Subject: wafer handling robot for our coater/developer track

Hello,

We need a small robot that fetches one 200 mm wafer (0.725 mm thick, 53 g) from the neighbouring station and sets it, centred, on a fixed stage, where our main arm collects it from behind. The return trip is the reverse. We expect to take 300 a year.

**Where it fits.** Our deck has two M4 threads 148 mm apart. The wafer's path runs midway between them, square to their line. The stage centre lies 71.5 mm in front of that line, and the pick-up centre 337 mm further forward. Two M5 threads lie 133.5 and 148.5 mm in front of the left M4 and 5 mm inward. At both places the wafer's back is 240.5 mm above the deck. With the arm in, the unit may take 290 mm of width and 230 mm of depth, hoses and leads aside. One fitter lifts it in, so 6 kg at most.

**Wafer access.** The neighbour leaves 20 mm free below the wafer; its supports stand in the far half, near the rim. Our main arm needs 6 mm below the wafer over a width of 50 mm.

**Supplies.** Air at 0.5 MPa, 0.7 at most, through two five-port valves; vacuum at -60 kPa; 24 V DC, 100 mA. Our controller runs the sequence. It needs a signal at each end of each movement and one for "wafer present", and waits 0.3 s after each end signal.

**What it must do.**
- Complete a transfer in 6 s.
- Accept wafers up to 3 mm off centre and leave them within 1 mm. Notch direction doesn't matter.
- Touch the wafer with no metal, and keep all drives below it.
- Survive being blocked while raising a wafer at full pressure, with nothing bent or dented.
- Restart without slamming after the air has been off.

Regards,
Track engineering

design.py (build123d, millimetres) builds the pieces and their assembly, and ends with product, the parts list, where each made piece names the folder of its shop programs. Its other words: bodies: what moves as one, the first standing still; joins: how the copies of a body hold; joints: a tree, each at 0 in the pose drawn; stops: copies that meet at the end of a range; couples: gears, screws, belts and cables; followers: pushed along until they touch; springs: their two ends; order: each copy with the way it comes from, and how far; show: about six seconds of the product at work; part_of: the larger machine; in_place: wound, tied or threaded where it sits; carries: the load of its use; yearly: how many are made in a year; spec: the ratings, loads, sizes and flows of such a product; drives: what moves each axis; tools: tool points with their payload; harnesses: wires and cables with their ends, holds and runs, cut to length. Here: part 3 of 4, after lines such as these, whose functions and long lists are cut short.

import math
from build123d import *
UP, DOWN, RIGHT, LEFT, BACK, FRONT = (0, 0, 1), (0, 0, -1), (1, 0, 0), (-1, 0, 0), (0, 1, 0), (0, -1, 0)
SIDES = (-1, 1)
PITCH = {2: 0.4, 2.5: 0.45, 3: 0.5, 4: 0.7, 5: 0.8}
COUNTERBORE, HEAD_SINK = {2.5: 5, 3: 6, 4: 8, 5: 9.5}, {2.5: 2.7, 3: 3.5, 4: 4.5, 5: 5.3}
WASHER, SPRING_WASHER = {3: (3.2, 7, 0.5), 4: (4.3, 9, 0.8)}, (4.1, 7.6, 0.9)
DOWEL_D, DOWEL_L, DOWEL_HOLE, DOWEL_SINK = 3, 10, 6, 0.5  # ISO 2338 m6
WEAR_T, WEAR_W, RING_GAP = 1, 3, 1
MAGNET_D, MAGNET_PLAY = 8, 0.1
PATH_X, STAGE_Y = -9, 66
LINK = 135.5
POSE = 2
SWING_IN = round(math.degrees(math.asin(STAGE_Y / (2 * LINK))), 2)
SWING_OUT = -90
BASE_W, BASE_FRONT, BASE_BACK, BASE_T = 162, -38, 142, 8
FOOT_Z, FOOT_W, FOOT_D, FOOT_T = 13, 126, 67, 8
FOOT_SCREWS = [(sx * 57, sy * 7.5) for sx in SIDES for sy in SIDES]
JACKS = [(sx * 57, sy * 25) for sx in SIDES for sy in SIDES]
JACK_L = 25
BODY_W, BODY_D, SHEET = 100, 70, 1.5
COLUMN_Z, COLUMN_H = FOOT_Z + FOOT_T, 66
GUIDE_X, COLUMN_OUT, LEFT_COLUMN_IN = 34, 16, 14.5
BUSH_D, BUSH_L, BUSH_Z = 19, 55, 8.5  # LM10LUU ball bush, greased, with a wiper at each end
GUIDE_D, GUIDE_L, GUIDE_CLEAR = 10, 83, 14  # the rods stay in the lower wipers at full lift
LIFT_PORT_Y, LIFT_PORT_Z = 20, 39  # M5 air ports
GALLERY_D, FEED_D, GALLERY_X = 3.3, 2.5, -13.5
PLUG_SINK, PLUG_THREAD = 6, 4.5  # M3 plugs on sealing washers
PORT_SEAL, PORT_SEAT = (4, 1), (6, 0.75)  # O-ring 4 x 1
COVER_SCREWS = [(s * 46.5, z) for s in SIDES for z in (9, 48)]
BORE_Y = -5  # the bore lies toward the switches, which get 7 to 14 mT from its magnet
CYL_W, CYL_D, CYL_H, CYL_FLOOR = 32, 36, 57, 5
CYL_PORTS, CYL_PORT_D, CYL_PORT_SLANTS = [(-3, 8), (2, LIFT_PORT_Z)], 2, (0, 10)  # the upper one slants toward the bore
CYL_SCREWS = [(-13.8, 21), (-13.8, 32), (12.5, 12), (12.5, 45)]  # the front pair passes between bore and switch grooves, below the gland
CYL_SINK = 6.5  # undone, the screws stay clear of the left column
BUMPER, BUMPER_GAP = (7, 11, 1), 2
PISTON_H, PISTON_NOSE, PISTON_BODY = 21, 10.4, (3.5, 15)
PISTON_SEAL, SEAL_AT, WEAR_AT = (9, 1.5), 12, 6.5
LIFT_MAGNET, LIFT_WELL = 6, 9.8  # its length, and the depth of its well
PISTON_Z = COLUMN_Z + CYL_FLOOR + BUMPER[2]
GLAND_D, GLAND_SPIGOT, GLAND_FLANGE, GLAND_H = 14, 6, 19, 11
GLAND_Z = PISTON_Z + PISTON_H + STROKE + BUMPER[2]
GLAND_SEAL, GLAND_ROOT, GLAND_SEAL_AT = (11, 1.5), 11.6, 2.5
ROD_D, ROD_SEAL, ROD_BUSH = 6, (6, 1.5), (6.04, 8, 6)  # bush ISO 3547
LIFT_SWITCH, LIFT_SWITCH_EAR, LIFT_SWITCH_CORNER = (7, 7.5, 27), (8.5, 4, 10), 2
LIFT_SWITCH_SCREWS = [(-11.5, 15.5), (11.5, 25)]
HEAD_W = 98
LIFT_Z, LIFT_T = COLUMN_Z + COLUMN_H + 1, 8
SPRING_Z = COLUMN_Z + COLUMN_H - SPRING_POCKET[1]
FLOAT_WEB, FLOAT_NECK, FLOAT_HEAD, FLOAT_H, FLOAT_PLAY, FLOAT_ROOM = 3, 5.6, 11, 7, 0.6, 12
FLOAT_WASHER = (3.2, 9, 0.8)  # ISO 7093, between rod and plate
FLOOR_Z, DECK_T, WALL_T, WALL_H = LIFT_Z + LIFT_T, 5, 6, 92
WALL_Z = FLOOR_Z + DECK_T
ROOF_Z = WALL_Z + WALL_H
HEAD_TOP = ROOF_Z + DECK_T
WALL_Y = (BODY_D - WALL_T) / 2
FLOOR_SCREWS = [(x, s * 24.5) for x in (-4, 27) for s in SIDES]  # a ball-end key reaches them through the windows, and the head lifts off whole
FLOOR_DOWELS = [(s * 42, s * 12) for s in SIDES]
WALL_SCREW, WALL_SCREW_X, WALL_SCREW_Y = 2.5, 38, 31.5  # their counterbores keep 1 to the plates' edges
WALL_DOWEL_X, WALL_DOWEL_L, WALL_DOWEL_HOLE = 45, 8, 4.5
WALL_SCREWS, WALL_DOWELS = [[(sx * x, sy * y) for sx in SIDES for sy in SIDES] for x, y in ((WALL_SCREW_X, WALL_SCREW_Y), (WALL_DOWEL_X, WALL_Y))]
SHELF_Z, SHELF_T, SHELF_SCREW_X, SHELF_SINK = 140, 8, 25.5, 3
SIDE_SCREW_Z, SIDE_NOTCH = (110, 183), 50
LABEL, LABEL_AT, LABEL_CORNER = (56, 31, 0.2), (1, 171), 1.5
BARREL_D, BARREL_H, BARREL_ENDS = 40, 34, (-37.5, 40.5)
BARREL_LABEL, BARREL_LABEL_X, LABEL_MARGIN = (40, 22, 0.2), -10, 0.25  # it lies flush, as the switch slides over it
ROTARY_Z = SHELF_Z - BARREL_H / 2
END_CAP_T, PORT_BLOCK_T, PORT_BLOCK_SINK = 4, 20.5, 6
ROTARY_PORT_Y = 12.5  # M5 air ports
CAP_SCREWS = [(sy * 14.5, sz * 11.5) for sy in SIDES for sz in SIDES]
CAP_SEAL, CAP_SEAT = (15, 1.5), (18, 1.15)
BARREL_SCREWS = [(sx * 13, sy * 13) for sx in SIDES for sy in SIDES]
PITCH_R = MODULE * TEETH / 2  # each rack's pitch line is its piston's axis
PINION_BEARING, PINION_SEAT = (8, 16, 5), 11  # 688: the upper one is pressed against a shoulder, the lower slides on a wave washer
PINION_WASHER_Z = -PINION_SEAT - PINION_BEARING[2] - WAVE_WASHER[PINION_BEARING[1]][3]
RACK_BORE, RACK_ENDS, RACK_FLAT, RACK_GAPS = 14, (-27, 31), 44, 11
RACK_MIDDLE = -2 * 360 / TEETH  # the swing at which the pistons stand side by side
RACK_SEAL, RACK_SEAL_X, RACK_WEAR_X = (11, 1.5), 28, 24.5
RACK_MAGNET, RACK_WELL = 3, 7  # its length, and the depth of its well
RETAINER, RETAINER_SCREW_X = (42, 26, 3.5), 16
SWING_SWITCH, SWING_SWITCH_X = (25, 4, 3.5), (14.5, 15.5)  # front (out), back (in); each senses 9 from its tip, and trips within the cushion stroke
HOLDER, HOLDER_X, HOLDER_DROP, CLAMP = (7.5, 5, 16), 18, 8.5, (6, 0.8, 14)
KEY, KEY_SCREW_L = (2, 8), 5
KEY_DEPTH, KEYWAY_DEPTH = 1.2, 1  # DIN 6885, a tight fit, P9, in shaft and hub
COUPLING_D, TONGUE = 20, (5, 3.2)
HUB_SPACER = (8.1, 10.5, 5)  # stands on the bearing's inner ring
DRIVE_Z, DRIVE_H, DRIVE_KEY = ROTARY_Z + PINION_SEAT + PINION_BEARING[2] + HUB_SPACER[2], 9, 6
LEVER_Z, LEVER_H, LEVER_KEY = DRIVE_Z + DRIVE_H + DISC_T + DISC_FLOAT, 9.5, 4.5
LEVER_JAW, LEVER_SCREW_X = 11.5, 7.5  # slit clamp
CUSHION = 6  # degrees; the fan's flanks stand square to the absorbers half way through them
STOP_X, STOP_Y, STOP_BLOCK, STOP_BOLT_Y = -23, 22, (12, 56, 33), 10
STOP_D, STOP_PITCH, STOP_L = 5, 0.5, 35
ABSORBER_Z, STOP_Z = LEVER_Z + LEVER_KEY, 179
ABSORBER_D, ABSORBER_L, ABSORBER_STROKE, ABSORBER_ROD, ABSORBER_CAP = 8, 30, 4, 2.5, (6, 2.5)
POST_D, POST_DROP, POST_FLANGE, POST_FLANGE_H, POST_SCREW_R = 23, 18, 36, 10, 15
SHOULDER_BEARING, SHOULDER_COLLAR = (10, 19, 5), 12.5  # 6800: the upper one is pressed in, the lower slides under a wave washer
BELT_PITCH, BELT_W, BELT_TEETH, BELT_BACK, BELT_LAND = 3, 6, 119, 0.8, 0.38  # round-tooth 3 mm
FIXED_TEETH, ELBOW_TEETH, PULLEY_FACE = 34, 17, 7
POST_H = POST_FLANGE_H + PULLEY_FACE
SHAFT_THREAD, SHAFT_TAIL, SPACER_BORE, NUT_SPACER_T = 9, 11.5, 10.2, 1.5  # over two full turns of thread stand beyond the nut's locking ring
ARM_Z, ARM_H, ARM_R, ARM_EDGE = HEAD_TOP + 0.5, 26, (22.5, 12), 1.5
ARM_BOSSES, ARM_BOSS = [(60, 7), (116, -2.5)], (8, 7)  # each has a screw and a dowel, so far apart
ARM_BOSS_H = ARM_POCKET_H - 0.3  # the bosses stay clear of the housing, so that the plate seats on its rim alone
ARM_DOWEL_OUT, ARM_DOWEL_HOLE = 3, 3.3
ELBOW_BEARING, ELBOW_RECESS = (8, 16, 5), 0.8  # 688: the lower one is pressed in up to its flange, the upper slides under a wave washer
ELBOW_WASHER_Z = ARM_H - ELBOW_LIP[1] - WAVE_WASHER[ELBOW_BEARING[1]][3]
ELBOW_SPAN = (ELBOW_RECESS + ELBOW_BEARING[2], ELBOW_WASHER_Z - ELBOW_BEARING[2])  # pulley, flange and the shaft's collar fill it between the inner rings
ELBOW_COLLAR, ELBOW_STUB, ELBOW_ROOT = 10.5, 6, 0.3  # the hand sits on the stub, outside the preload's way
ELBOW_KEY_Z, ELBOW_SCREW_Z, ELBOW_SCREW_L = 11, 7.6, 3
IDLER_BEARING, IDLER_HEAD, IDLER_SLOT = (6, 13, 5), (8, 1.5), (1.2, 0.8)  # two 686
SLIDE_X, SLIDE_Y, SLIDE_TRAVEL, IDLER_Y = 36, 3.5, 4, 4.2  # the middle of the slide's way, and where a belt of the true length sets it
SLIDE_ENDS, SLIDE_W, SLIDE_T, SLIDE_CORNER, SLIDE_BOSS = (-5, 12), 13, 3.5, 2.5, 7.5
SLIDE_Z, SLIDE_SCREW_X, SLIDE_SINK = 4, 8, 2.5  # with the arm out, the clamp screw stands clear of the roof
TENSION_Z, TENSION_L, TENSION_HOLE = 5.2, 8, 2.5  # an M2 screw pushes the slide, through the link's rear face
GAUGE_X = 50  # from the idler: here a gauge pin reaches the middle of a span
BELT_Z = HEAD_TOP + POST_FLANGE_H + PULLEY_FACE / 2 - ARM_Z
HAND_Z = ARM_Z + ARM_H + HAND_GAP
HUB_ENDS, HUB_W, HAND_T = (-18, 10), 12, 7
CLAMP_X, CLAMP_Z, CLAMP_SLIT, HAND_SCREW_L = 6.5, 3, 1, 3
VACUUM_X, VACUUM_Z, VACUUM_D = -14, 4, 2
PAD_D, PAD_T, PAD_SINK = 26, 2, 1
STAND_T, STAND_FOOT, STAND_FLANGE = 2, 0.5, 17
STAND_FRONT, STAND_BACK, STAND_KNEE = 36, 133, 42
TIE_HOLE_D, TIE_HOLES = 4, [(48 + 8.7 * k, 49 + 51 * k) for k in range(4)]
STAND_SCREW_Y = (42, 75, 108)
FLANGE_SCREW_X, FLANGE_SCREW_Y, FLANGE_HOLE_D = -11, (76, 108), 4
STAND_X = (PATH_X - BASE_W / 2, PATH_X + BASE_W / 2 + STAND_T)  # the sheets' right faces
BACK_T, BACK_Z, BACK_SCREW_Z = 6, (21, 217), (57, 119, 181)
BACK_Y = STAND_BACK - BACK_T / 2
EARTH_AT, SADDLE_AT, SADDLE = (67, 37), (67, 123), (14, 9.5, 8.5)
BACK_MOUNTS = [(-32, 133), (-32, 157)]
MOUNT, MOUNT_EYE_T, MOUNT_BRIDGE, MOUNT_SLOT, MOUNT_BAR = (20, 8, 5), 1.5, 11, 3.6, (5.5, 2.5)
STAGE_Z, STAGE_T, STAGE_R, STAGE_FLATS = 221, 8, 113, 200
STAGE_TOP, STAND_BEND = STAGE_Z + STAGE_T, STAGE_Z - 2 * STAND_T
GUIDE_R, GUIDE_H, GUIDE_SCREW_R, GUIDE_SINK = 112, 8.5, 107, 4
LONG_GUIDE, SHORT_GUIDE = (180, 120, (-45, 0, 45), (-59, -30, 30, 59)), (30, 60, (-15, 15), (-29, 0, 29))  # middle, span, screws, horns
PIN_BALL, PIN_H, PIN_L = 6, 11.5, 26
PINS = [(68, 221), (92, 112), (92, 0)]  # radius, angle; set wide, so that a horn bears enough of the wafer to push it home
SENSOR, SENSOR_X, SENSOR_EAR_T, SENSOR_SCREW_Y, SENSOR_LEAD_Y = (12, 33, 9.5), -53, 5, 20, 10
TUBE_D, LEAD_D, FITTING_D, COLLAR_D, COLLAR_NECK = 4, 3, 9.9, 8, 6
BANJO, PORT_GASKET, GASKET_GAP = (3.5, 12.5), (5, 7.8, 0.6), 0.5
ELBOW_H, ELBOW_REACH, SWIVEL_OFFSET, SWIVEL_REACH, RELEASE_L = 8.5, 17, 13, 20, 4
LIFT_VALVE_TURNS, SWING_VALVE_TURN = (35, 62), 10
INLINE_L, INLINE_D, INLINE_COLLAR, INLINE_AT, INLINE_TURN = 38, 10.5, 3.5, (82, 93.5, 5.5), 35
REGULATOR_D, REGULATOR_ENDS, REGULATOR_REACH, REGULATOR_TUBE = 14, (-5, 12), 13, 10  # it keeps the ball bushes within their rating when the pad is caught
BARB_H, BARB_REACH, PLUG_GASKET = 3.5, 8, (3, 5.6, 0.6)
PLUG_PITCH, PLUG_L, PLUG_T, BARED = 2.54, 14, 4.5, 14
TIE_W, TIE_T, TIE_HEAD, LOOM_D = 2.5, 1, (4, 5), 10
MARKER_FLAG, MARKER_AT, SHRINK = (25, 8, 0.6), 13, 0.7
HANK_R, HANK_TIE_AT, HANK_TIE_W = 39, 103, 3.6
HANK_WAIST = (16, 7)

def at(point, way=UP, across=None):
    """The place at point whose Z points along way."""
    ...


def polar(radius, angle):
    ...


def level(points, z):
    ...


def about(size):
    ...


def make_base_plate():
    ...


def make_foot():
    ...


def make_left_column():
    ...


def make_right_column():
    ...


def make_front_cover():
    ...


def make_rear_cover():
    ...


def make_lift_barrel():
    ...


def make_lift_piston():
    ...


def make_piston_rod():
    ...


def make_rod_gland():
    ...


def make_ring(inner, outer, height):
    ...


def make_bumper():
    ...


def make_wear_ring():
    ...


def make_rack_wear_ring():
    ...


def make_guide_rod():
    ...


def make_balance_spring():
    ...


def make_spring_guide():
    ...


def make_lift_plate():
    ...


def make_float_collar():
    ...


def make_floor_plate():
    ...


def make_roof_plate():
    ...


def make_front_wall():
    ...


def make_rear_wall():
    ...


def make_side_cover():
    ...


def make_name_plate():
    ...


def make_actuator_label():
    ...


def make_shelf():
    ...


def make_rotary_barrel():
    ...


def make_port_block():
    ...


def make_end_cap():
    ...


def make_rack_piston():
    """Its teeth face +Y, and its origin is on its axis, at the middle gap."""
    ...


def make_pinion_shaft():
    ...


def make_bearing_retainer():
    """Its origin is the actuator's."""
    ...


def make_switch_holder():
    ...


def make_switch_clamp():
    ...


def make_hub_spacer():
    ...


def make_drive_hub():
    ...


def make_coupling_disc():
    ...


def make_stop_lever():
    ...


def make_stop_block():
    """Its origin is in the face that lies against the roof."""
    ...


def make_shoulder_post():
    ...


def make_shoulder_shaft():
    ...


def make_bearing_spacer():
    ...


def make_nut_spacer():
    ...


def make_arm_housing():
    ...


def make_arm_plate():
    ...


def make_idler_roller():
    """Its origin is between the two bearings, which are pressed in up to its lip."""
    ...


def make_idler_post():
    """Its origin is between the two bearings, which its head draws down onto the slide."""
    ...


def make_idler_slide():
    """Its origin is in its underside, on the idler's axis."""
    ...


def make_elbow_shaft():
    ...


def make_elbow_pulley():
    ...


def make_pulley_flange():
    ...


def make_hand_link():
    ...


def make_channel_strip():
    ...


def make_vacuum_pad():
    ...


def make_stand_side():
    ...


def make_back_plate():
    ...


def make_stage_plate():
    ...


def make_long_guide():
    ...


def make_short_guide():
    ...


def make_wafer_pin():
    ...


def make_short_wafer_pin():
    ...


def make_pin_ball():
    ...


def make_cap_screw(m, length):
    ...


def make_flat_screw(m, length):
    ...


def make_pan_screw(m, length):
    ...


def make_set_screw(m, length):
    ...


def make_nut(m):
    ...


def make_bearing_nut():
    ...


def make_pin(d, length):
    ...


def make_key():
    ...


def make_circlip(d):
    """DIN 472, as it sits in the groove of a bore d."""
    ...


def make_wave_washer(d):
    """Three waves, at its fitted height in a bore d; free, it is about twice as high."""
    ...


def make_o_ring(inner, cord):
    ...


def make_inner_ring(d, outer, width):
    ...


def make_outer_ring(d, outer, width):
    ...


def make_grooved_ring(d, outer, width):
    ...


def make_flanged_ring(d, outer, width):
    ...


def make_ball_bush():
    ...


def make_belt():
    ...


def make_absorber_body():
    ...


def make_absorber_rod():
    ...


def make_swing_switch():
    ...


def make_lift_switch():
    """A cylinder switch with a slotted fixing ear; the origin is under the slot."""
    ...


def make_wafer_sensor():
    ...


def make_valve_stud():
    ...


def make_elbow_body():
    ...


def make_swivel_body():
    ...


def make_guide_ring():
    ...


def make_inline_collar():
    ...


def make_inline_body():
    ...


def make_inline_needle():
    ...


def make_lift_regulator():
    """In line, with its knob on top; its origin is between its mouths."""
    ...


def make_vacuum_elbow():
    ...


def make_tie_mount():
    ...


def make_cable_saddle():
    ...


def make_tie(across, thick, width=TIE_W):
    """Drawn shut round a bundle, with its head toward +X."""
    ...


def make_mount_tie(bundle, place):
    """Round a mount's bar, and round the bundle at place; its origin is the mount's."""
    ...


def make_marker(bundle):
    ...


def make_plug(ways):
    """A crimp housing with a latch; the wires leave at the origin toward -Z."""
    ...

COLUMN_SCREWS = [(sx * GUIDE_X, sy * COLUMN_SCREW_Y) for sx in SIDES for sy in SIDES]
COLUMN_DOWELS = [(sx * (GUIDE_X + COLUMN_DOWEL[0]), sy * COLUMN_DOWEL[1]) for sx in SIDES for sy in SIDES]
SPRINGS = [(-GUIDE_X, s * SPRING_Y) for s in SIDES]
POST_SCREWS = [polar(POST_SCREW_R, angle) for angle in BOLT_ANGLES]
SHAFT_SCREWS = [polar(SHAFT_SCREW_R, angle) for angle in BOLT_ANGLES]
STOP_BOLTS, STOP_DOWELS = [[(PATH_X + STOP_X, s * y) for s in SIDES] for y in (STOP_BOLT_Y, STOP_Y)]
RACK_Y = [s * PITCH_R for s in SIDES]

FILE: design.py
ARM_SCREWS, ARM_DOWELS = [[(x + end, y) for x, y in ARM_BOSSES] for end in about(ARM_BOSS[0])]
FLANGE_SCREWS = [(x + FLANGE_SCREW_X, y) for x in STAND_X for y in FLANGE_SCREW_Y]
GUIDE_SCREW_ANGLES = [middle + a for middle, _, screws, _ in (LONG_GUIDE, SHORT_GUIDE) for a in screws]

RACK_RATIO, ELBOW_RATIO = math.radians(PITCH_R), -FIXED_TEETH / ELBOW_TEETH
SWING = [SWING_OUT - POSE, SWING_IN - POSE]
RACK_OUT, RACK_IN = [angle * RACK_RATIO for angle in SWING]
ABSORBER_X = PATH_X + STOP_Y * math.tan(math.radians(CUSHION / 2)) - ABSORBER_STROKE - ABSORBER_CAP[1]
STAND_OUT = BASE_W / 2 + STAND_T
ROTARY = Location((PATH_X, 0, ROTARY_Z))
SHOULDER = Location((PATH_X, 0, HEAD_TOP))
RACKS = [ROTARY * Location((s * (RACK_MIDDLE - POSE) * RACK_RATIO, s * PITCH_R, 0), (90 + 90 * s, 0, 0)) for s in SIDES]
RACK_MAGNETS = [place * at((RACK_ENDS[1] - RACK_WELL, 0, 0), RIGHT) for place in RACKS]
PISTON_MAGNET = at((0, BORE_Y, PISTON_Z + LIFT_WELL), DOWN)
MAGNET_CLIPS = [PISTON_MAGNET * Pos(Z=LIFT_MAGNET)] + [place * Pos(Z=RACK_MAGNET) for place in RACK_MAGNETS]
DRIVE = Location((PATH_X, 0, DRIVE_Z), (0, 0, POSE))
LEVER = Location((PATH_X, 0, LEVER_Z), (0, 0, POSE + 180))
COUPLING_KEYS = [place * Pos(KEY_DEPTH - PINION_BEARING[0] / 2, 0, z) for place, z in ((DRIVE, DRIVE_KEY), (LEVER, LEVER_KEY))]
ARM = Location((PATH_X, 0, ARM_Z), (0, 0, POSE))
ELBOW = ARM * Location((LINK, 0, 0), (0, 0, ELBOW_RATIO * POSE))
HAND = ELBOW * Pos(Z=HAND_Z - ARM_Z)
PAD = HAND * Pos(-LINK, 0, HAND_T - PAD_SINK)
STAGE = Location((PATH_X, STAGE_Y, STAGE_TOP))
PIN_TOPS = [STAGE * Pos(*polar(*pin), PIN_H) for pin in PINS]
PIN_NUTS = [STAGE * at((*polar(*pin), -STAGE_T), DOWN) for pin in PINS[:2]] + [STAGE * Pos(*polar(*PINS[2]))]
ARM_TAPER = math.degrees(math.asin((ARM_R[0] - ARM_R[1]) / LINK))
ARM_REAR = Vector(polar(1, 90 - ARM_TAPER))  # square to the link's rear face; these six are in the link's own frame
SLIDE = Location((SLIDE_X, 0, 0), (0, 0, -ARM_TAPER))
IDLER_AT = (SLIDE * Pos(Y=IDLER_Y)).position
TENSION_TIP = SLIDE * at((0, IDLER_Y + SLIDE_W / 2, TENSION_Z), BACK)
TENSION_PORT, GAUGE_PORT = [SLIDE * at((x, ARM_R[0] - polar(SLIDE_X, ARM_TAPER)[1], z), BACK) for x, z in ((0, TENSION_Z), (GAUGE_X, BELT_Z))]
IDLER = ARM * Pos(IDLER_AT)
PINION_BEARINGS = [ROTARY * Pos(Z=z) for z in (-PINION_SEAT - PINION_BEARING[2], PINION_SEAT)]
SHOULDER_BEARINGS = [SHOULDER * Pos(Z=z) for z in (-POST_DROP, POST_H - SHOULDER_BEARING[2])]
ELBOW_BEARINGS = [ARM * Pos(LINK, 0, z) for z in (ELBOW_RECESS, ELBOW_SPAN[1])]
IDLER_BEARINGS = [IDLER * Pos(Z=z) for z in (BELT_Z - IDLER_BEARING[2], BELT_Z)]
LIFT_SWITCHES = [Location((x, -CYL_D / 2, COLUMN_Z + z), (0, turn, 0)) for (x, z), turn in zip(LIFT_SWITCH_SCREWS, (0, 180))]
HOLDERS = [ROTARY * Location((HOLDER_X, s * BARREL_D / 2, 0), (0, 0, 90 + 90 * s)) for s in SIDES]
PLUG_SEATS = [at((GUIDE_X + GALLERY_X, s * (FOOT_D / 2 - PLUG_SINK), COLUMN_Z + z), (0, s, 0)) for s, (_, z) in zip(SIDES, CYL_PORTS)]
PORT_SEALS = [at((CYL_W / 2 + PORT_SEAT[1] / 2, y, COLUMN_Z + z), RIGHT) for y, z in CYL_PORTS]
PORT_SEALS += [at((GUIDE_X + GALLERY_X, -LIFT_PORT_Y, COLUMN_Z + PORT_SEAT[1] / 2))]
LIFT_VALVES = [at((BODY_W / 2, s * LIFT_PORT_Y, COLUMN_Z + LIFT_PORT_Z), RIGHT, DOWN) * Rot(Z=-turn) for s, turn in zip(SIDES, LIFT_VALVE_TURNS)]
SWING_VALVES = [ROTARY * at((BARREL_ENDS[1] + PORT_BLOCK_T, s * ROTARY_PORT_Y, 0), RIGHT, DOWN) * Rot(Z=-SWING_VALVE_TURN) for s in SIDES]
VALVE_MOUTHS = [place * at((ELBOW_REACH, 0, ELBOW_H), RIGHT) for place in LIFT_VALVES] + [place * Pos(SWIVEL_OFFSET, 0, SWIVEL_REACH) for place in SWING_VALVES]
INLINE = Location(INLINE_AT, (0, INLINE_TURN, 0))
INLINE_MOUTHS = [INLINE * at((0, s * INLINE_L / 2, 0), (0, s, 0)) for s in SIDES]
REGULATOR = Location((INLINE_AT[0], INLINE_AT[1] + INLINE_L / 2 + INLINE_COLLAR + REGULATOR_TUBE + RELEASE_L + REGULATOR_REACH, INLINE_AT[2]))
REGULATOR_MOUTHS = [REGULATOR * at((0, s * REGULATOR_REACH, 0), (0, s, 0)) for s in SIDES]
VACUUM_PORT = HAND * at((VACUUM_X, -HUB_W / 2, VACUUM_Z), FRONT, RIGHT)
BARB = VACUUM_PORT * at((0, 0, BARB_H), RIGHT)
TIE_MOUNTS = [at((PATH_X - STAND_OUT, *TIE_HOLES[k]), LEFT, DOWN) for k in (3, 1)]
TIE_MOUNTS += [at((PATH_X + x, STAND_BACK - BACK_T, z), FRONT, RIGHT) for x, z in BACK_MOUNTS]
LOOM_MOUNT = at((PATH_X + STAND_OUT, STAND_SCREW_Y[0], BASE_T / 2), RIGHT, BACK)
SENSOR_TIE = at((MOUNT_BRIDGE, 0, MOUNT[2] + TIE_T + LEAD_D / 2 + 0.1), (*polar(1, 30), 0), UP)  # from their mounts
LOOM_TIE = at((MOUNT_BRIDGE + 2, 6.5, 10), (*polar(1, -43), 0), UP)
SADDLE_PLACE = at((PATH_X + SADDLE_AT[0], STAND_BACK, SADDLE_AT[1]), BACK, RIGHT)
STAND_SCREWS = [at((PATH_X + s * (STAND_OUT + MOUNT_EYE_T * (s > 0 and y == STAND_SCREW_Y[0])), y, z), (s, 0, 0))
                for s in SIDES for y, z in [(y, BASE_T / 2) for y in STAND_SCREW_Y] + [(BACK_Y, z) for z in BACK_SCREW_Z]]
HANK = at((112, 6, 39), (0.66, -0.45, 0.6), (0.54, -0.28, -0.804))  # the spare length of the switch leads
HANK_TIE = HANK * Rot(Z=HANK_TIE_AT) * at((HANK_R, 0, 0), FRONT, (0.87, 0, 0.5))
SWING_PLUG = at((98, -19, 56), (-0.35, -0.85, -0.39), (-0.75, 0, 0.667))
LIFT_PLUG = at((122, 14, 13), (0.45, 0.78, -0.43), (0.866, -0.5, 0))
SENSOR_PLUG = at((-111, 56, 152), (0.8, -0.6, 0), (0.21, 0.28, -0.94))
STRIPS = [place * Pos(Z=-BARED) for place in (SWING_PLUG, LIFT_PLUG)] + [at((-113, 63, 161), (-0.5, -0.25, -0.84), (0.84, 0, -0.5))]
MARKERS = [place * Location((0, 0, -MARKER_AT), (0, 0, turn)) for place, turn in zip(STRIPS, (180, -60, 70))]

if __name__ == "__main__":
    cap_3x8, cap_3x10, cap_4x12, cap_4x20 = make_cap_screw(3, 8), make_cap_screw(3, 10), make_cap_screw(4, 12), make_cap_screw(4, 20)
    wall_screw = make_cap_screw(WALL_SCREW, 8)
    flat_3x8, flat_3x10, flat_3x12 = make_flat_screw(3, 8), make_flat_screw(3, 10), make_flat_screw(3, 12)
    pan_3x6, pan_3x10 = make_pan_screw(3, 6), make_pan_screw(3, 10)
    washer_3, washer_4 = make_ring(*WASHER[3]), make_ring(*WASHER[4])
    dowel, wall_dowel = make_pin(DOWEL_D, DOWEL_L), make_pin(DOWEL_D, WALL_DOWEL_L)
    valve_stud, key, nut_3 = make_valve_stud(), make_key(), make_nut(3)

    assembly = Compound(children=[
        Location((PATH_X, 0, 0)) * make_base_plate(),  # Base plate-1
        Location((0, 0, FOOT_Z)) * make_foot(),  # Foot-1
        *[Location(p) * make_set_screw(4, JACK_L) for p in level(JACKS, BASE_T + JACK_L)],  # Jack screw
        *[Location(p) * make_nut(4) for p in level(JACKS, COLUMN_Z)],  # Jack nut
        *[Location(p) * washer_4 for p in level(FOOT_SCREWS, COLUMN_Z)],  # Foot washer
        *[Location(p) * make_ring(*SPRING_WASHER) for p in level(FOOT_SCREWS, COLUMN_Z + WASHER[4][2])],  # Spring washer
        *[Location(p) * cap_4x20 for p in level(FOOT_SCREWS, COLUMN_Z + WASHER[4][2] + SPRING_WASHER[2])],  # Foot screw
        Location((-GUIDE_X, 0, COLUMN_Z)) * make_left_column(),  # Left column-1
        Location((GUIDE_X, 0, COLUMN_Z)) * make_right_column(),  # Right column-1
        *[Location(p) * dowel for p in level(COLUMN_DOWELS, COLUMN_Z - DOWEL_L / 2)],  # Column dowel
        *[at(p, DOWN) * cap_4x12 for p in level(COLUMN_SCREWS, FOOT_Z + HEAD_SINK[4])],  # Column screw
        *[place * make_ring(*PLUG_GASKET) for place in PLUG_SEATS],  # Gallery gasket
        *[place * Pos(Z=GASKET_GAP) * make_pan_screw(3, 4) for place in PLUG_SEATS],  # Gallery plug
        *[Location((s * GUIDE_X, 0, COLUMN_Z + BUSH_Z)) * make_ball_bush() for s in SIDES],  # Ball bush
        *[Location((s * GUIDE_X, 0, COLUMN_Z + BUSH_Z + BUSH_L)) * make_circlip(BUSH_D) for s in SIDES],  # Bush circlip
        Location((0, -FOOT_D / 2, COLUMN_Z)) * make_front_cover(),  # Front cover-1
        Location((0, BODY_D / 2, COLUMN_Z)) * make_rear_cover(),  # Rear cover-1
        *[at((x, s * BODY_D / 2, COLUMN_Z + z), (0, s, 0)) * pan_3x6 for s in SIDES for x, z in COVER_SCREWS],  # Cover screw

        Location((0, 0, COLUMN_Z)) * make_lift_barrel(),  # Lift barrel-1
        *[at((CYL_SINK - CYL_W / 2, y, COLUMN_Z + z), LEFT) * make_cap_screw(3, 30) for y, z in CYL_SCREWS],  # Cylinder screw
        *[place * make_o_ring(*PORT_SEAL) for place in PORT_SEALS],  # Port seal
        *[Location((0, BORE_Y, z - BUMPER[2])) * make_bumper() for z in (PISTON_Z, GLAND_Z)],  # Bumper
        Location((0, BORE_Y, PISTON_Z)) * make_lift_piston(),  # Lift piston-1
        Location((0, BORE_Y, PISTON_Z + SEAL_AT)) * make_o_ring(*PISTON_SEAL),  # Lift piston seal-1
        PISTON_MAGNET * make_pin(MAGNET_D, LIFT_MAGNET),  # Lift magnet-1
        *[place * make_circlip(MAGNET_D) for place in MAGNET_CLIPS],  # Magnet circlip
        Location((0, BORE_Y, PISTON_Z + WEAR_AT - WEAR_W / 2)) * make_wear_ring(),  # Wear ring-1
        Location((0, BORE_Y, PISTON_Z + PISTON_H)) * make_piston_rod(),  # Piston rod-1
        Location((0, BORE_Y, GLAND_Z)) * make_rod_gland(),  # Rod gland-1
        Location((0, BORE_Y, GLAND_Z + GLAND_SEAL_AT)) * make_o_ring(*GLAND_SEAL),  # Gland seal-1
        Location((0, BORE_Y, GLAND_Z + GLAND_SEAL_AT)) * make_o_ring(*ROD_SEAL),  # Rod seal-1
        Location((0, BORE_Y, GLAND_Z + GLAND_H - ROD_BUSH[2])) * make_ring(*ROD_BUSH),  # Rod bush-1
        Location((0, BORE_Y, GLAND_Z + GLAND_H)) * make_circlip(GLAND_FLANGE),  # Gland circlip-1
        *[place * make_lift_switch() for place in LIFT_SWITCHES],  # Lift switch
        *[place * at((0, -LIFT_SWITCH_EAR[1], 0), FRONT) * washer_3 for place in LIFT_SWITCHES],  # Switch washer
        *[place * at((0, -LIFT_SWITCH_EAR[1] - WASHER[3][2], 0), FRONT) * pan_3x10 for place in LIFT_SWITCHES],  # Switch screw

        Location((0, 0, LIFT_Z)) * make_lift_plate(),  # Lift plate-1
        *[Location((s * GUIDE_X, 0, LIFT_Z - GUIDE_L)) * make_guide_rod() for s in SIDES],  # Guide rod
        *[Location((s * GUIDE_X, 0, FLOOR_Z - HEAD_SINK[5])) * make_cap_screw(5, 10) for s in SIDES],  # Guide rod screw
        *[Location(p) * make_balance_spring() for p in level(SPRINGS, SPRING_Z)],  # Balance spring
        *[Location(p) * make_spring_guide() for p in level(SPRINGS, LIFT_Z)],  # Spring guide
        *[Location(p) * make_flat_screw(3, 16) for p in level(SPRINGS, FLOOR_Z)],  # Spring guide screw
        at((0, BORE_Y, LIFT_Z), DOWN) * make_ring(*FLOAT_WASHER),  # Float washer-1
        Location((0, BORE_Y, LIFT_Z)) * make_float_collar(),  # Float collar-1
        Location((0, BORE_Y, LIFT_Z + FLOAT_H)) * make_flat_screw(3, 16),  # Piston rod screw-1
        Location((0, 0, FLOOR_Z)) * make_floor_plate(),  # Floor plate-1
        *[at(p, DOWN) * dowel for p in level(FLOOR_DOWELS, WALL_Z - DOWEL_SINK)],  # Floor dowel
        *[Location(p) * wall_dowel for p in level(WALL_DOWELS, FLOOR_Z + DOWEL_SINK)],  # Wall dowel
        *[Location(p) * cap_4x12 for p in level(FLOOR_SCREWS, WALL_Z)],  # Floor screw
        Location((0, -WALL_Y, WALL_Z)) * make_front_wall(),  # Front wall-1
        Location((0, WALL_Y, WALL_Z)) * make_rear_wall(),  # Rear wall-1
        *[at(p, DOWN) * wall_screw for p in level(WALL_SCREWS, FLOOR_Z + HEAD_SINK[WALL_SCREW])],  # Wall screw
        Location((0, 0, ROOF_Z)) * make_roof_plate(),  # Roof plate-1
        *[at(p, DOWN) * wall_dowel for p in level(WALL_DOWELS, HEAD_TOP - DOWEL_SINK)],  # Roof dowel
        *[Location(p) * wall_screw for p in level(WALL_SCREWS, HEAD_TOP - HEAD_SINK[WALL_SCREW])],  # Roof screw
        *[Location((s * (HEAD_W + SHEET) / 2, 0, FLOOR_Z)) * make_side_cover() for s in SIDES],  # Side cover
        *[at((s * (HEAD_W / 2 + SHEET), WALL_Y, z), (s, 0, 0)) * pan_3x6 for s in SIDES for z in SIDE_SCREW_Z],  # Side cover screw
        Location((LABEL_AT[0], -BODY_D / 2, LABEL_AT[1])) * make_name_plate(),  # Name plate-1
        Location((0, 0, SHELF_Z)) * make_shelf(),  # Shelf-1
        *[at((s * SHELF_SCREW_X, SHELF_SINK - BODY_D / 2, SHELF_Z + SHELF_T / 2), FRONT) * cap_3x10 for s in SIDES],  # Shelf screw

        ROTARY * make_rotary_barrel(),  # Rotary barrel-1
        ROTARY * Pos(BARREL_LABEL_X, BARREL_LABEL[2] - BARREL_D / 2) * make_actuator_label(),  # Actuator label-1
        *[ROTARY * Location(p) * cap_3x10 for p in level(BARREL_SCREWS, BARREL_H / 2 + SHELF_T - HEAD_SINK[3])],  # Barrel screw
        *[place * make_rack_piston() for place in RACKS],  # Rack piston
        *[place * at((RACK_SEAL_X, 0, 0), RIGHT) * make_o_ring(*RACK_SEAL) for place in RACKS],  # Rack piston seal
        *[place * at((s * RACK_WEAR_X - WEAR_W / 2, 0, 0), RIGHT, FRONT) * make_rack_wear_ring() for place in RACKS for s in SIDES],  # Rack wear ring
        *[place * make_pin(MAGNET_D, RACK_MAGNET) for place in RACK_MAGNETS],  # Rack magnet
        ROTARY * Rot(Z=POSE) * make_pinion_shaft(),  # Pinion shaft-1
        *[place * make_inner_ring(*PINION_BEARING) for place in PINION_BEARINGS],  # Pinion bearing inner
        *[place * make_outer_ring(*PINION_BEARING) for place in PINION_BEARINGS],  # Pinion bearing outer
        ROTARY * Pos(Z=PINION_WASHER_Z) * make_wave_washer(PINION_BEARING[1]),  # Pinion wave washer-1
        ROTARY * make_bearing_retainer(),  # Bearing retainer-1
        *[ROTARY * at((s * RETAINER_SCREW_X, 0, -BARREL_H / 2 - RETAINER[2]), DOWN) * flat_3x8 for s in SIDES],  # Retainer screw
        ROTARY * Pos(X=BARREL_ENDS[0]) * make_end_cap(),  # End cap-1
        ROTARY * Pos(X=BARREL_ENDS[1]) * make_port_block(),  # Port block-1
        *[ROTARY * at((BARREL_ENDS[1] + CAP_SEAT[1] / 2, y, 0), RIGHT) * make_o_ring(*CAP_SEAL) for y in RACK_Y],  # Cap seal
        *[ROTARY * at((BARREL_ENDS[0] - END_CAP_T, y, z), LEFT) * flat_3x10 for y, z in CAP_SCREWS],  # End cap screw
        *[ROTARY * at((BARREL_ENDS[1] + PORT_BLOCK_T - PORT_BLOCK_SINK, y, z), RIGHT) * make_cap_screw(3, 20) for y, z in CAP_SCREWS],  # Port block screw
        *[ROTARY * Location((x, s * BARREL_D / 2, 0), (90 + 90 * s, 0, 0)) * make_swing_switch() for s, x in zip(SIDES, SWING_SWITCH_X)],  # Swing switch
        *[place * make_switch_holder() for place in HOLDERS],  # Switch holder
        *[place * Pos(Y=-HOLDER[1]) * make_switch_clamp() for place in HOLDERS],  # Switch clamp
        *[place * at((0, -HOLDER[1] - CLAMP[1], -HOLDER_DROP), FRONT) * make_pan_screw(2.5, 10) for place in HOLDERS],  # Holder screw

        DRIVE * Pos(Z=-HUB_SPACER[2]) * make_hub_spacer(),  # Hub spacer-1
        DRIVE * make_drive_hub(),  # Drive hub-1
        DRIVE * Pos(Z=DRIVE_H) * make_coupling_disc(),  # Coupling disc-1
        LEVER * make_stop_lever(),  # Stop lever-1
        LEVER * at((LEVER_SCREW_X, -COUPLING_D / 2, LEVER_KEY), FRONT) * cap_4x20,  # Lever clamp screw-1
        *[place * key for place in COUPLING_KEYS],  # Coupling key
        COUPLING_KEYS[0] * at((-KEY[0] - KEY_SCREW_L, 0, 0), LEFT) * make_set_screw(3, KEY_SCREW_L),  # Coupling set screw-1
        Location((PATH_X + STOP_X, 0, ROOF_Z)) * make_stop_block(),  # Stop block-1
        *[at(p, DOWN) * wall_dowel for p in level(STOP_DOWELS, HEAD_TOP - DOWEL_SINK)],  # Stop block dowel
        *[Location(p) * make_flat_screw(4, 12) for p in level(STOP_BOLTS, HEAD_TOP)],  # Stop block screw
        *[at((PATH_X - STOP_L, s * STOP_Y, STOP_Z), LEFT) * make_set_screw(STOP_D, STOP_L) for s in SIDES],  # Stop screw
        *[at((PATH_X + STOP_X - STOP_BLOCK[0] / 2, s * STOP_Y, STOP_Z), LEFT, UP) * make_nut(STOP_D) for s in SIDES],  # Stop nut
        *[at((ABSORBER_X, s * STOP_Y, ABSORBER_Z), RIGHT) * make_absorber_body() for s in SIDES],  # Absorber body
        *[at((ABSORBER_X, s * STOP_Y, ABSORBER_Z), RIGHT) * make_absorber_rod() for s in SIDES],  # Absorber rod
        *[at((PATH_X + STOP_X - STOP_BLOCK[0] / 2, s * STOP_Y, ABSORBER_Z), LEFT, UP) * make_nut(ABSORBER_D) for s in SIDES],  # Absorber nut

        SHOULDER * make_shoulder_post(),  # Shoulder post-1
        *[SHOULDER * at(p, DOWN) * cap_3x10 for p in level(POST_SCREWS, -DECK_T)],  # Post screw
        SHOULDER * Rot(Z=POSE + 180) * make_shoulder_shaft(),  # Shoulder shaft-1
        *[place * make_inner_ring(*SHOULDER_BEARING) for place in SHOULDER_BEARINGS],  # Shoulder bearing inner
        *[place * make_outer_ring(*SHOULDER_BEARING) for place in SHOULDER_BEARINGS],  # Shoulder bearing outer
        SHOULDER * Pos(Z=SHOULDER_BEARING[2] - POST_DROP) * make_bearing_spacer(),  # Bearing spacer-1
        SHOULDER * Pos(Z=SHOULDER_BEARING[2] - POST_DROP) * make_wave_washer(SHOULDER_BEARING[1]),  # Shoulder wave washer-1
        SHOULDER * Pos(Z=-POST_DROP - NUT_SPACER_T) * make_nut_spacer(),  # Nut spacer-1
        SHOULDER * at((0, 0, -POST_DROP - NUT_SPACER_T), DOWN) * make_bearing_nut(),  # Bearing nut-1
        ARM * make_arm_housing(),  # Arm housing-1
        ARM * make_arm_plate(),  # Arm plate-1
        *[ARM * Location(p) * flat_3x8 for p in level(SHAFT_SCREWS, ARM_H)],  # Shoulder screw
        *[ARM * Location(p) * flat_3x12 for p in level(ARM_SCREWS, ARM_H)],  # Arm screw
        *[ARM * at(p, DOWN) * wall_dowel for p in level(ARM_DOWELS, ARM_BOSS_H + ARM_DOWEL_OUT)],  # Arm dowel
        ARM * Pos(Z=BELT_Z - BELT_W / 2) * make_belt(),  # Belt-1
        IDLER * Pos(Z=BELT_Z) * make_idler_post(),  # Idler post-1
        *[place * make_inner_ring(*IDLER_BEARING) for place in IDLER_BEARINGS],  # Idler bearing inner
        *[place * make_outer_ring(*IDLER_BEARING) for place in IDLER_BEARINGS],  # Idler bearing outer
        IDLER * Pos(Z=BELT_Z) * make_idler_roller(),  # Idler roller-1
        ARM * SLIDE * Pos(0, IDLER_Y, SLIDE_Z) * make_idler_slide(),  # Idler slide-1
        ARM * SLIDE * at((SLIDE_SCREW_X, IDLER_Y, SLIDE_SINK), DOWN) * make_pan_screw(3, 5),  # Slide screw-1
        ARM * TENSION_TIP * Pos(Z=TENSION_L) * make_set_screw(2, TENSION_L),  # Tension screw-1
        ARM * GAUGE_PORT * make_pan_screw(3, 4),  # Gauge plug-1
        IDLER * at((0, 0, SLIDE_Z), DOWN) * flat_3x10,  # Idler screw-1
        ELBOW * make_elbow_shaft(),  # Elbow shaft-1
        ELBOW_BEARINGS[0] * make_grooved_ring(*ELBOW_BEARING),  # Flanged bearing inner-1
        ELBOW_BEARINGS[0] * make_flanged_ring(*ELBOW_BEARING),  # Flanged bearing outer-1
        ELBOW_BEARINGS[1] * make_inner_ring(*ELBOW_BEARING),  # Elbow bearing inner-1
        ELBOW_BEARINGS[1] * make_outer_ring(*ELBOW_BEARING),  # Elbow bearing outer-1
        ARM * Pos(LINK, 0, ELBOW_WASHER_Z) * make_wave_washer(ELBOW_BEARING[1]),  # Elbow wave washer-1
        ELBOW * Pos(KEY_DEPTH - ELBOW_BEARING[0] / 2, 0, ELBOW_KEY_Z) * key,  # Elbow key-1
        ELBOW * Pos(Z=BELT_Z) * make_elbow_pulley(),  # Elbow pulley-1
        ELBOW * at((ELBOW_BEARING[0] / 2 + ELBOW_SCREW_L, 0, ELBOW_SCREW_Z), RIGHT) * make_set_screw(2, ELBOW_SCREW_L),  # Pulley set screw-1
        ELBOW * Pos(Z=BELT_Z + PULLEY_FACE / 2) * make_pulley_flange(),  # Pulley flange-1
        HAND * make_hand_link(),  # Hand link-1
        HAND * Pos(X=(VACUUM_X - LINK) / 2) * make_channel_strip(),  # Channel strip-1
        PAD * make_vacuum_pad(),  # Vacuum pad-1
        HAND * at((CLAMP_X, HUB_W / 2, CLAMP_Z), BACK) * make_cap_screw(3, 12),  # Hand clamp screw-1
        HAND * at((0, -ELBOW_STUB / 2 - HAND_SCREW_L, CLAMP_Z), FRONT) * make_set_screw(3, HAND_SCREW_L),  # Hand set screw-1
        *[HAND * at((VACUUM_X, s * HUB_W / 2, VACUUM_Z), (0, s, 0)) * make_ring(*PLUG_GASKET) for s in SIDES],  # Vacuum gasket

        HAND * at((VACUUM_X, HUB_W / 2 + GASKET_GAP, VACUUM_Z), BACK) * make_pan_screw(3, 4),  # Vacuum plug-1
        VACUUM_PORT * make_vacuum_elbow(),  # Vacuum elbow-1

        *[Location((x, 0, 0)) * make_stand_side() for x in STAND_X],  # Stand side
        Location((PATH_X, BACK_Y, 0)) * make_back_plate(),  # Back plate-1
        *[place * pan_3x10 for place in STAND_SCREWS],  # Stand screw
        at((PATH_X + EARTH_AT[0], STAND_BACK - BACK_T, EARTH_AT[1]), FRONT) * cap_4x12,  # Earth stud-1
        *[place * make_tie_mount() for place in (*TIE_MOUNTS, LOOM_MOUNT)],  # Tie mount
        SADDLE_PLACE * make_cable_saddle(),  # Cable saddle-1
        *[place * Pos(Z=MOUNT_EYE_T) * cap_3x8 for place in TIE_MOUNTS[:2]],  # Side mount screw
        *[place * at((0, 0, -STAND_T), DOWN) * nut_3 for place in TIE_MOUNTS[:2]],  # Side mount nut
        *[place * Pos(Z=MOUNT_EYE_T) * pan_3x6 for place in (*TIE_MOUNTS[2:], SADDLE_PLACE)],  # Mount screw
        STAGE * Pos(Z=-STAGE_T) * make_stage_plate(),  # Stage plate-1
        *[at(p, DOWN) * washer_3 for p in level(FLANGE_SCREWS, STAGE_Z - STAND_T)],  # Stage washer
        *[at(p, DOWN) * cap_3x8 for p in level(FLANGE_SCREWS, STAGE_Z - STAND_T - WASHER[3][2])],  # Stage screw
        STAGE * Rot(Z=LONG_GUIDE[0]) * make_long_guide(),  # Long guide-1
        STAGE * Rot(Z=SHORT_GUIDE[0]) * make_short_guide(),  # Short guide-1
        *[STAGE * Pos(*polar(GUIDE_SCREW_R, a), GUIDE_H - GUIDE_SINK) * cap_3x10 for a in GUIDE_SCREW_ANGLES],  # Guide screw
        *[place * make_wafer_pin() for place in PIN_TOPS[:2]],  # Wafer pin
        PIN_TOPS[2] * make_short_wafer_pin(),  # Short wafer pin-1
        *[place * make_pin_ball() for place in PIN_TOPS],  # Pin ball
        *[place * nut_3 for place in PIN_NUTS],  # Pin nut
        STAGE * Pos(X=SENSOR_X) * make_wafer_sensor(),  # Wafer sensor-1
        *[STAGE * Pos(SENSOR_X, s * SENSOR_SCREW_Y, SENSOR_EAR_T) * pan_3x10 for s in SIDES],  # Sensor screw

        *[place * make_ring(*PORT_GASKET) for place in LIFT_VALVES + SWING_VALVES],  # Port gasket
        *[place * valve_stud for place in LIFT_VALVES],  # Lift controller stud
        *[place * make_elbow_body() for place in LIFT_VALVES],  # Lift controller body
        *[place * make_guide_ring() for place in VALVE_MOUTHS[:2]],  # Lift controller ring
        *[place * valve_stud for place in SWING_VALVES],  # Swing controller stud
        *[place * make_swivel_body() for place in SWING_VALVES],  # Swing controller body
        *[place * make_guide_ring() for place in VALVE_MOUTHS[2:]],  # Swing controller ring
        INLINE * make_inline_body(),  # Inline controller body-1
        INLINE * make_inline_needle(),  # Inline controller needle-1
        *[place * make_inline_collar() for place in INLINE_MOUTHS],  # Inline controller collar
        REGULATOR * make_lift_regulator(),  # Lift regulator-1
        *[place * make_plug(6) for place in (SWING_PLUG, LIFT_PLUG)],  # Switch plug
        SENSOR_PLUG * make_plug(3),  # Sensor plug-1
        *[place * make_marker(2 * LEAD_D + SHRINK) for place in MARKERS[:2]],  # Switch plug marker
        MARKERS[2] * make_marker(LEAD_D + SHRINK),  # Sensor plug marker-1
        TIE_MOUNTS[0] * make_mount_tie(LEAD_D, SENSOR_TIE),  # Sensor tie-1
        LOOM_MOUNT * make_mount_tie(LOOM_D, LOOM_TIE),  # Loom tie-1
        HANK_TIE * make_tie(*HANK_WAIST, HANK_TIE_W),  # Hank tie-1
    ])


# ---------------------------------------------------------------- product

def copies(name, *numbers):
    return [f"{name}-{n}" for n in numbers]


def first(name, count):
    return copies(name, *range(1, count + 1))


def one(*names):
    return [f"{name}-1" for name in names]


def made(material, finish, *names, **more):
    return {name: {"folder": name.lower().replace(" ", "_"), "material": material, "finish": finish, **more} for name in names}


def bought(what, *names, **more):
    return {name: {"bought": what, **more} for name in names}


def thread(male, d, pitch, start, end):
    return {"male": male, "d": d, "pitch": pitch, "from": list(start), "to": list(end)}


def put(what, way=None, travel=30):
    step = {"put": [what] if isinstance(what, str) else what}
    return {**step, "from": list(way), "travel": travel} if way else step


def stretch(*what):
    """A seal or split ring that is opened over its seat."""
    return {"put": list(what), "in_place": "opened"}


def group(name, *steps):
    return {"group": name, "steps": list(steps)}


def bearing(name, n):
    return [f"{name} bearing inner-{n}", f"{name} bearing outer-{n}"]


def plugged(n, way):
    return [put(f"Gallery {part}-{n}", way) for part in ("gasket", "plug")]


def rack_piston(n):
    return [f"Rack piston-{n}", f"Rack magnet-{n}", f"Magnet circlip-{n + 1}", f"Rack piston seal-{n}", *copies("Rack wear ring", 2 * n - 1, 2 * n)]


def rack_group(n):
    piston, magnet, clip, *rings = rack_piston(n)
    return group(f"rack piston {n}", put(piston), put(magnet, RIGHT), put(clip, RIGHT), *map(stretch, rings))


def controller(name, n):
    return [f"{name} controller {part}-{n}" for part in ("stud", "body", "ring")]


def controller_pieces(name, what):
    return {**bought(what, f"{name} controller stud", material="brass", finish="nickel", grams=6, threads=[thread(True, 5, PITCH[5], (0, 0, 0), (0, 0, -4))]),
            **bought(what, f"{name} controller body", material="pbt", finish="black plastic", grams=2),
            **bought(what, f"{name} controller ring", material="brass", finish="nickel", grams=0.3)}


def spot(place, z=0):
    return [round(v, 2) for v in (place * Pos(Z=z)).position]


def way_of(place):
    return [round(v, 3) for v in Plane(place).z_dir]


def fitting(copy, place, z):
    return {"on": copy, "by": "fitting", "at": spot(place, z), "out": way_of(place)}


def lead(copy, point, way):
    return {"on": copy, "by": "lead", "at": list(point), "out": list(way)}


def cut_end(point, way=FRONT):
    return {"by": "open", "at": list(point), "out": list(way)}


def plug_end(copy, place, ways):
    return {"on": copy, "drawn": copy, "by": f"SL {ways}", "at": spot(place), "out": [-v for v in way_of(place)], "row": [round(v, 3) for v in Plane(place).x_dir]}


def tube(colour, start, end):
    return {"kind": f"{colour} PU hose 4x2.5", "d": TUBE_D, "from": start, "to": end}


def held(copy, place):
    """A tie, which is closed once the leads lie in it."""
    return {"by": copy, "after": copy, "at": spot(place), "along": way_of(place)}


def strip_end(place):
    """The jackets end here, and their cores go on to the plug."""
    return {"by": "strip", "at": spot(place), "along": way_of(place)}


def cores(signal):
    return ("+24V", "brown"), (signal, "black"), ("0V", "blue")


def switch_cable(signal, start, pin):
    return {"kind": "3x0.15 flex cable", "d": LEAD_D, "from": start, "to": "strip", "cores": [[net, str(k + 1), str(pin + k), colour, 0.03] for k, (net, colour) in enumerate(cores(signal))]}


def plug_wires(*signals):
    return [[net, f"strip.{k + 1}", f"plug.{k + 1}", f"0.15 mm2 {colour}", 0.03] for k, (net, colour) in enumerate(core for signal in signals for core in cores(signal))]


def hank_point(radius, angle, height):
    return spot(HANK * Pos(*polar(HANK_R + radius, angle)), height)


def hank_holds(turns):
    """The turns of a hank lie side by side in its tie."""
    return {f"turn {n + 1}": held("Hank tie-1", HANK_TIE * Pos(X=0.75 * radius)) for n, (radius, _) in enumerate(turns)}


def hank_runs(turns):
    """From the tie round to the tie, turn by turn; each swells to its own radius and height."""
    via = ["turn 1"]
    for n, (this, following) in enumerate(zip(turns, turns[1:])):
        points = []
        for f in (k / 10 for k in range(11)):
            swell = min(1, 0.45 + math.sin(math.pi * f))
            r, h = [swell * (a + (b - a) * f ** 3) for a, b in zip(this, following)]
            points.append(hank_point(r, HANK_TIE_AT + 360 * f, h))
        via += [round(1.017 * sum(map(math.dist, points, points[1:]))), *points[1:-1], f"turn {n + 2}"]
    return via


SWING_TURNS = [(9, 3), (4, 9), (-3, 8), (1, 2), (-8, 3)]  # radius and height about the hank's middle line
LIFT_TURNS = [(9, -3), (5, -9), (0, -4), (-5, -9), (-8, -4)]
PLUG_RUNS = [{"via": ["marker", MARKER_AT - 1, "strip"], "cover": "shrink"}, ["strip", BARED, "plug"]]
ARM_LOOM = {
    "name": "Arm loom", "after": "Switch plug-1",
    "ends": {
        "out": fitting("Swing controller body-1", VALVE_MOUTHS[2], RELEASE_L), "in": fitting("Swing controller body-2", VALVE_MOUTHS[3], RELEASE_L),
        "pad": fitting("Vacuum elbow-1", BARB, BARB_REACH),
        "out valve": cut_end((112, 96, 7), (-0.7, -0.7, 0)), "in valve": cut_end((91, 116, 5)), "vacuum valve": cut_end((96, 114, 2.5)),
        **{name: lead(f"Swing switch-{n}", spot(ROTARY * Pos(SWING_SWITCH_X[n - 1] + SWING_SWITCH[0] / 2, s * (BARREL_D + SWING_SWITCH[1]) / 2)), RIGHT)
           for n, s, name in ((1, -1, "at out"), (2, 1, "at in"))},
        "strip": strip_end(STRIPS[0]), "plug": {**plug_end("Switch plug-1", SWING_PLUG, 6), "keyed": "marker tag"},
    },
    "holds": {"top": {"at": [92, 48, 120], "along": [-0.44, 0.56, -0.7]},
              "mount": held("Loom tie-1", LOOM_MOUNT * LOOM_TIE), "marker": held("Switch plug marker-1", MARKERS[0]), **hank_holds(SWING_TURNS)},
    "runs": [
        ["pad", 284, [162, -4, 232], [199, 3, 224], [219, 15, 203], [213, 24, 179], [192, 29, 161], [161, 32, 148], [115, 39, 133], "top"],
        ["out", 88, [90, -10, 113], [101, 10, 126], [101, 33, 129], "top"],
        ["in", 60, [89, 14, 114], [97, 29, 127], "top"],
        ["at out", 143, [55, -22, 123], [82, -21, 122], [104, 0, 120], [105, 31, 124], "top"],
        ["at in", 110, [55, 22, 124], [80, 22, 122], [104, 22, 118], [105, 35, 127], "top"],
        {"via": ["top", 146, [86, 64, 96], [86, 54, 63], [86, 37, 34], "mount"], "cover": "white ties"},
        ["mount", 53, [93, 75, 6], "out valve"], ["mount", 64, [90, 76, 5], "in valve"], ["mount", 63, [93, 78, 3], "vacuum valve"],
        ["mount", 126, [95, 74, 4], [120, 77, 4], [139, 59, 11], [136, 45, 30], *hank_runs(SWING_TURNS), 55, "marker"], *PLUG_RUNS,
    ],
    "cables": [tube("green", "out", "out valve"), tube("yellow", "in", "in valve"), tube("black", "pad", "vacuum valve"),
               switch_cable("AT_IN", "at in", 1), switch_cable("AT_OUT", "at out", 4)],
    "wires": plug_wires("AT_IN", "AT_OUT"),
}
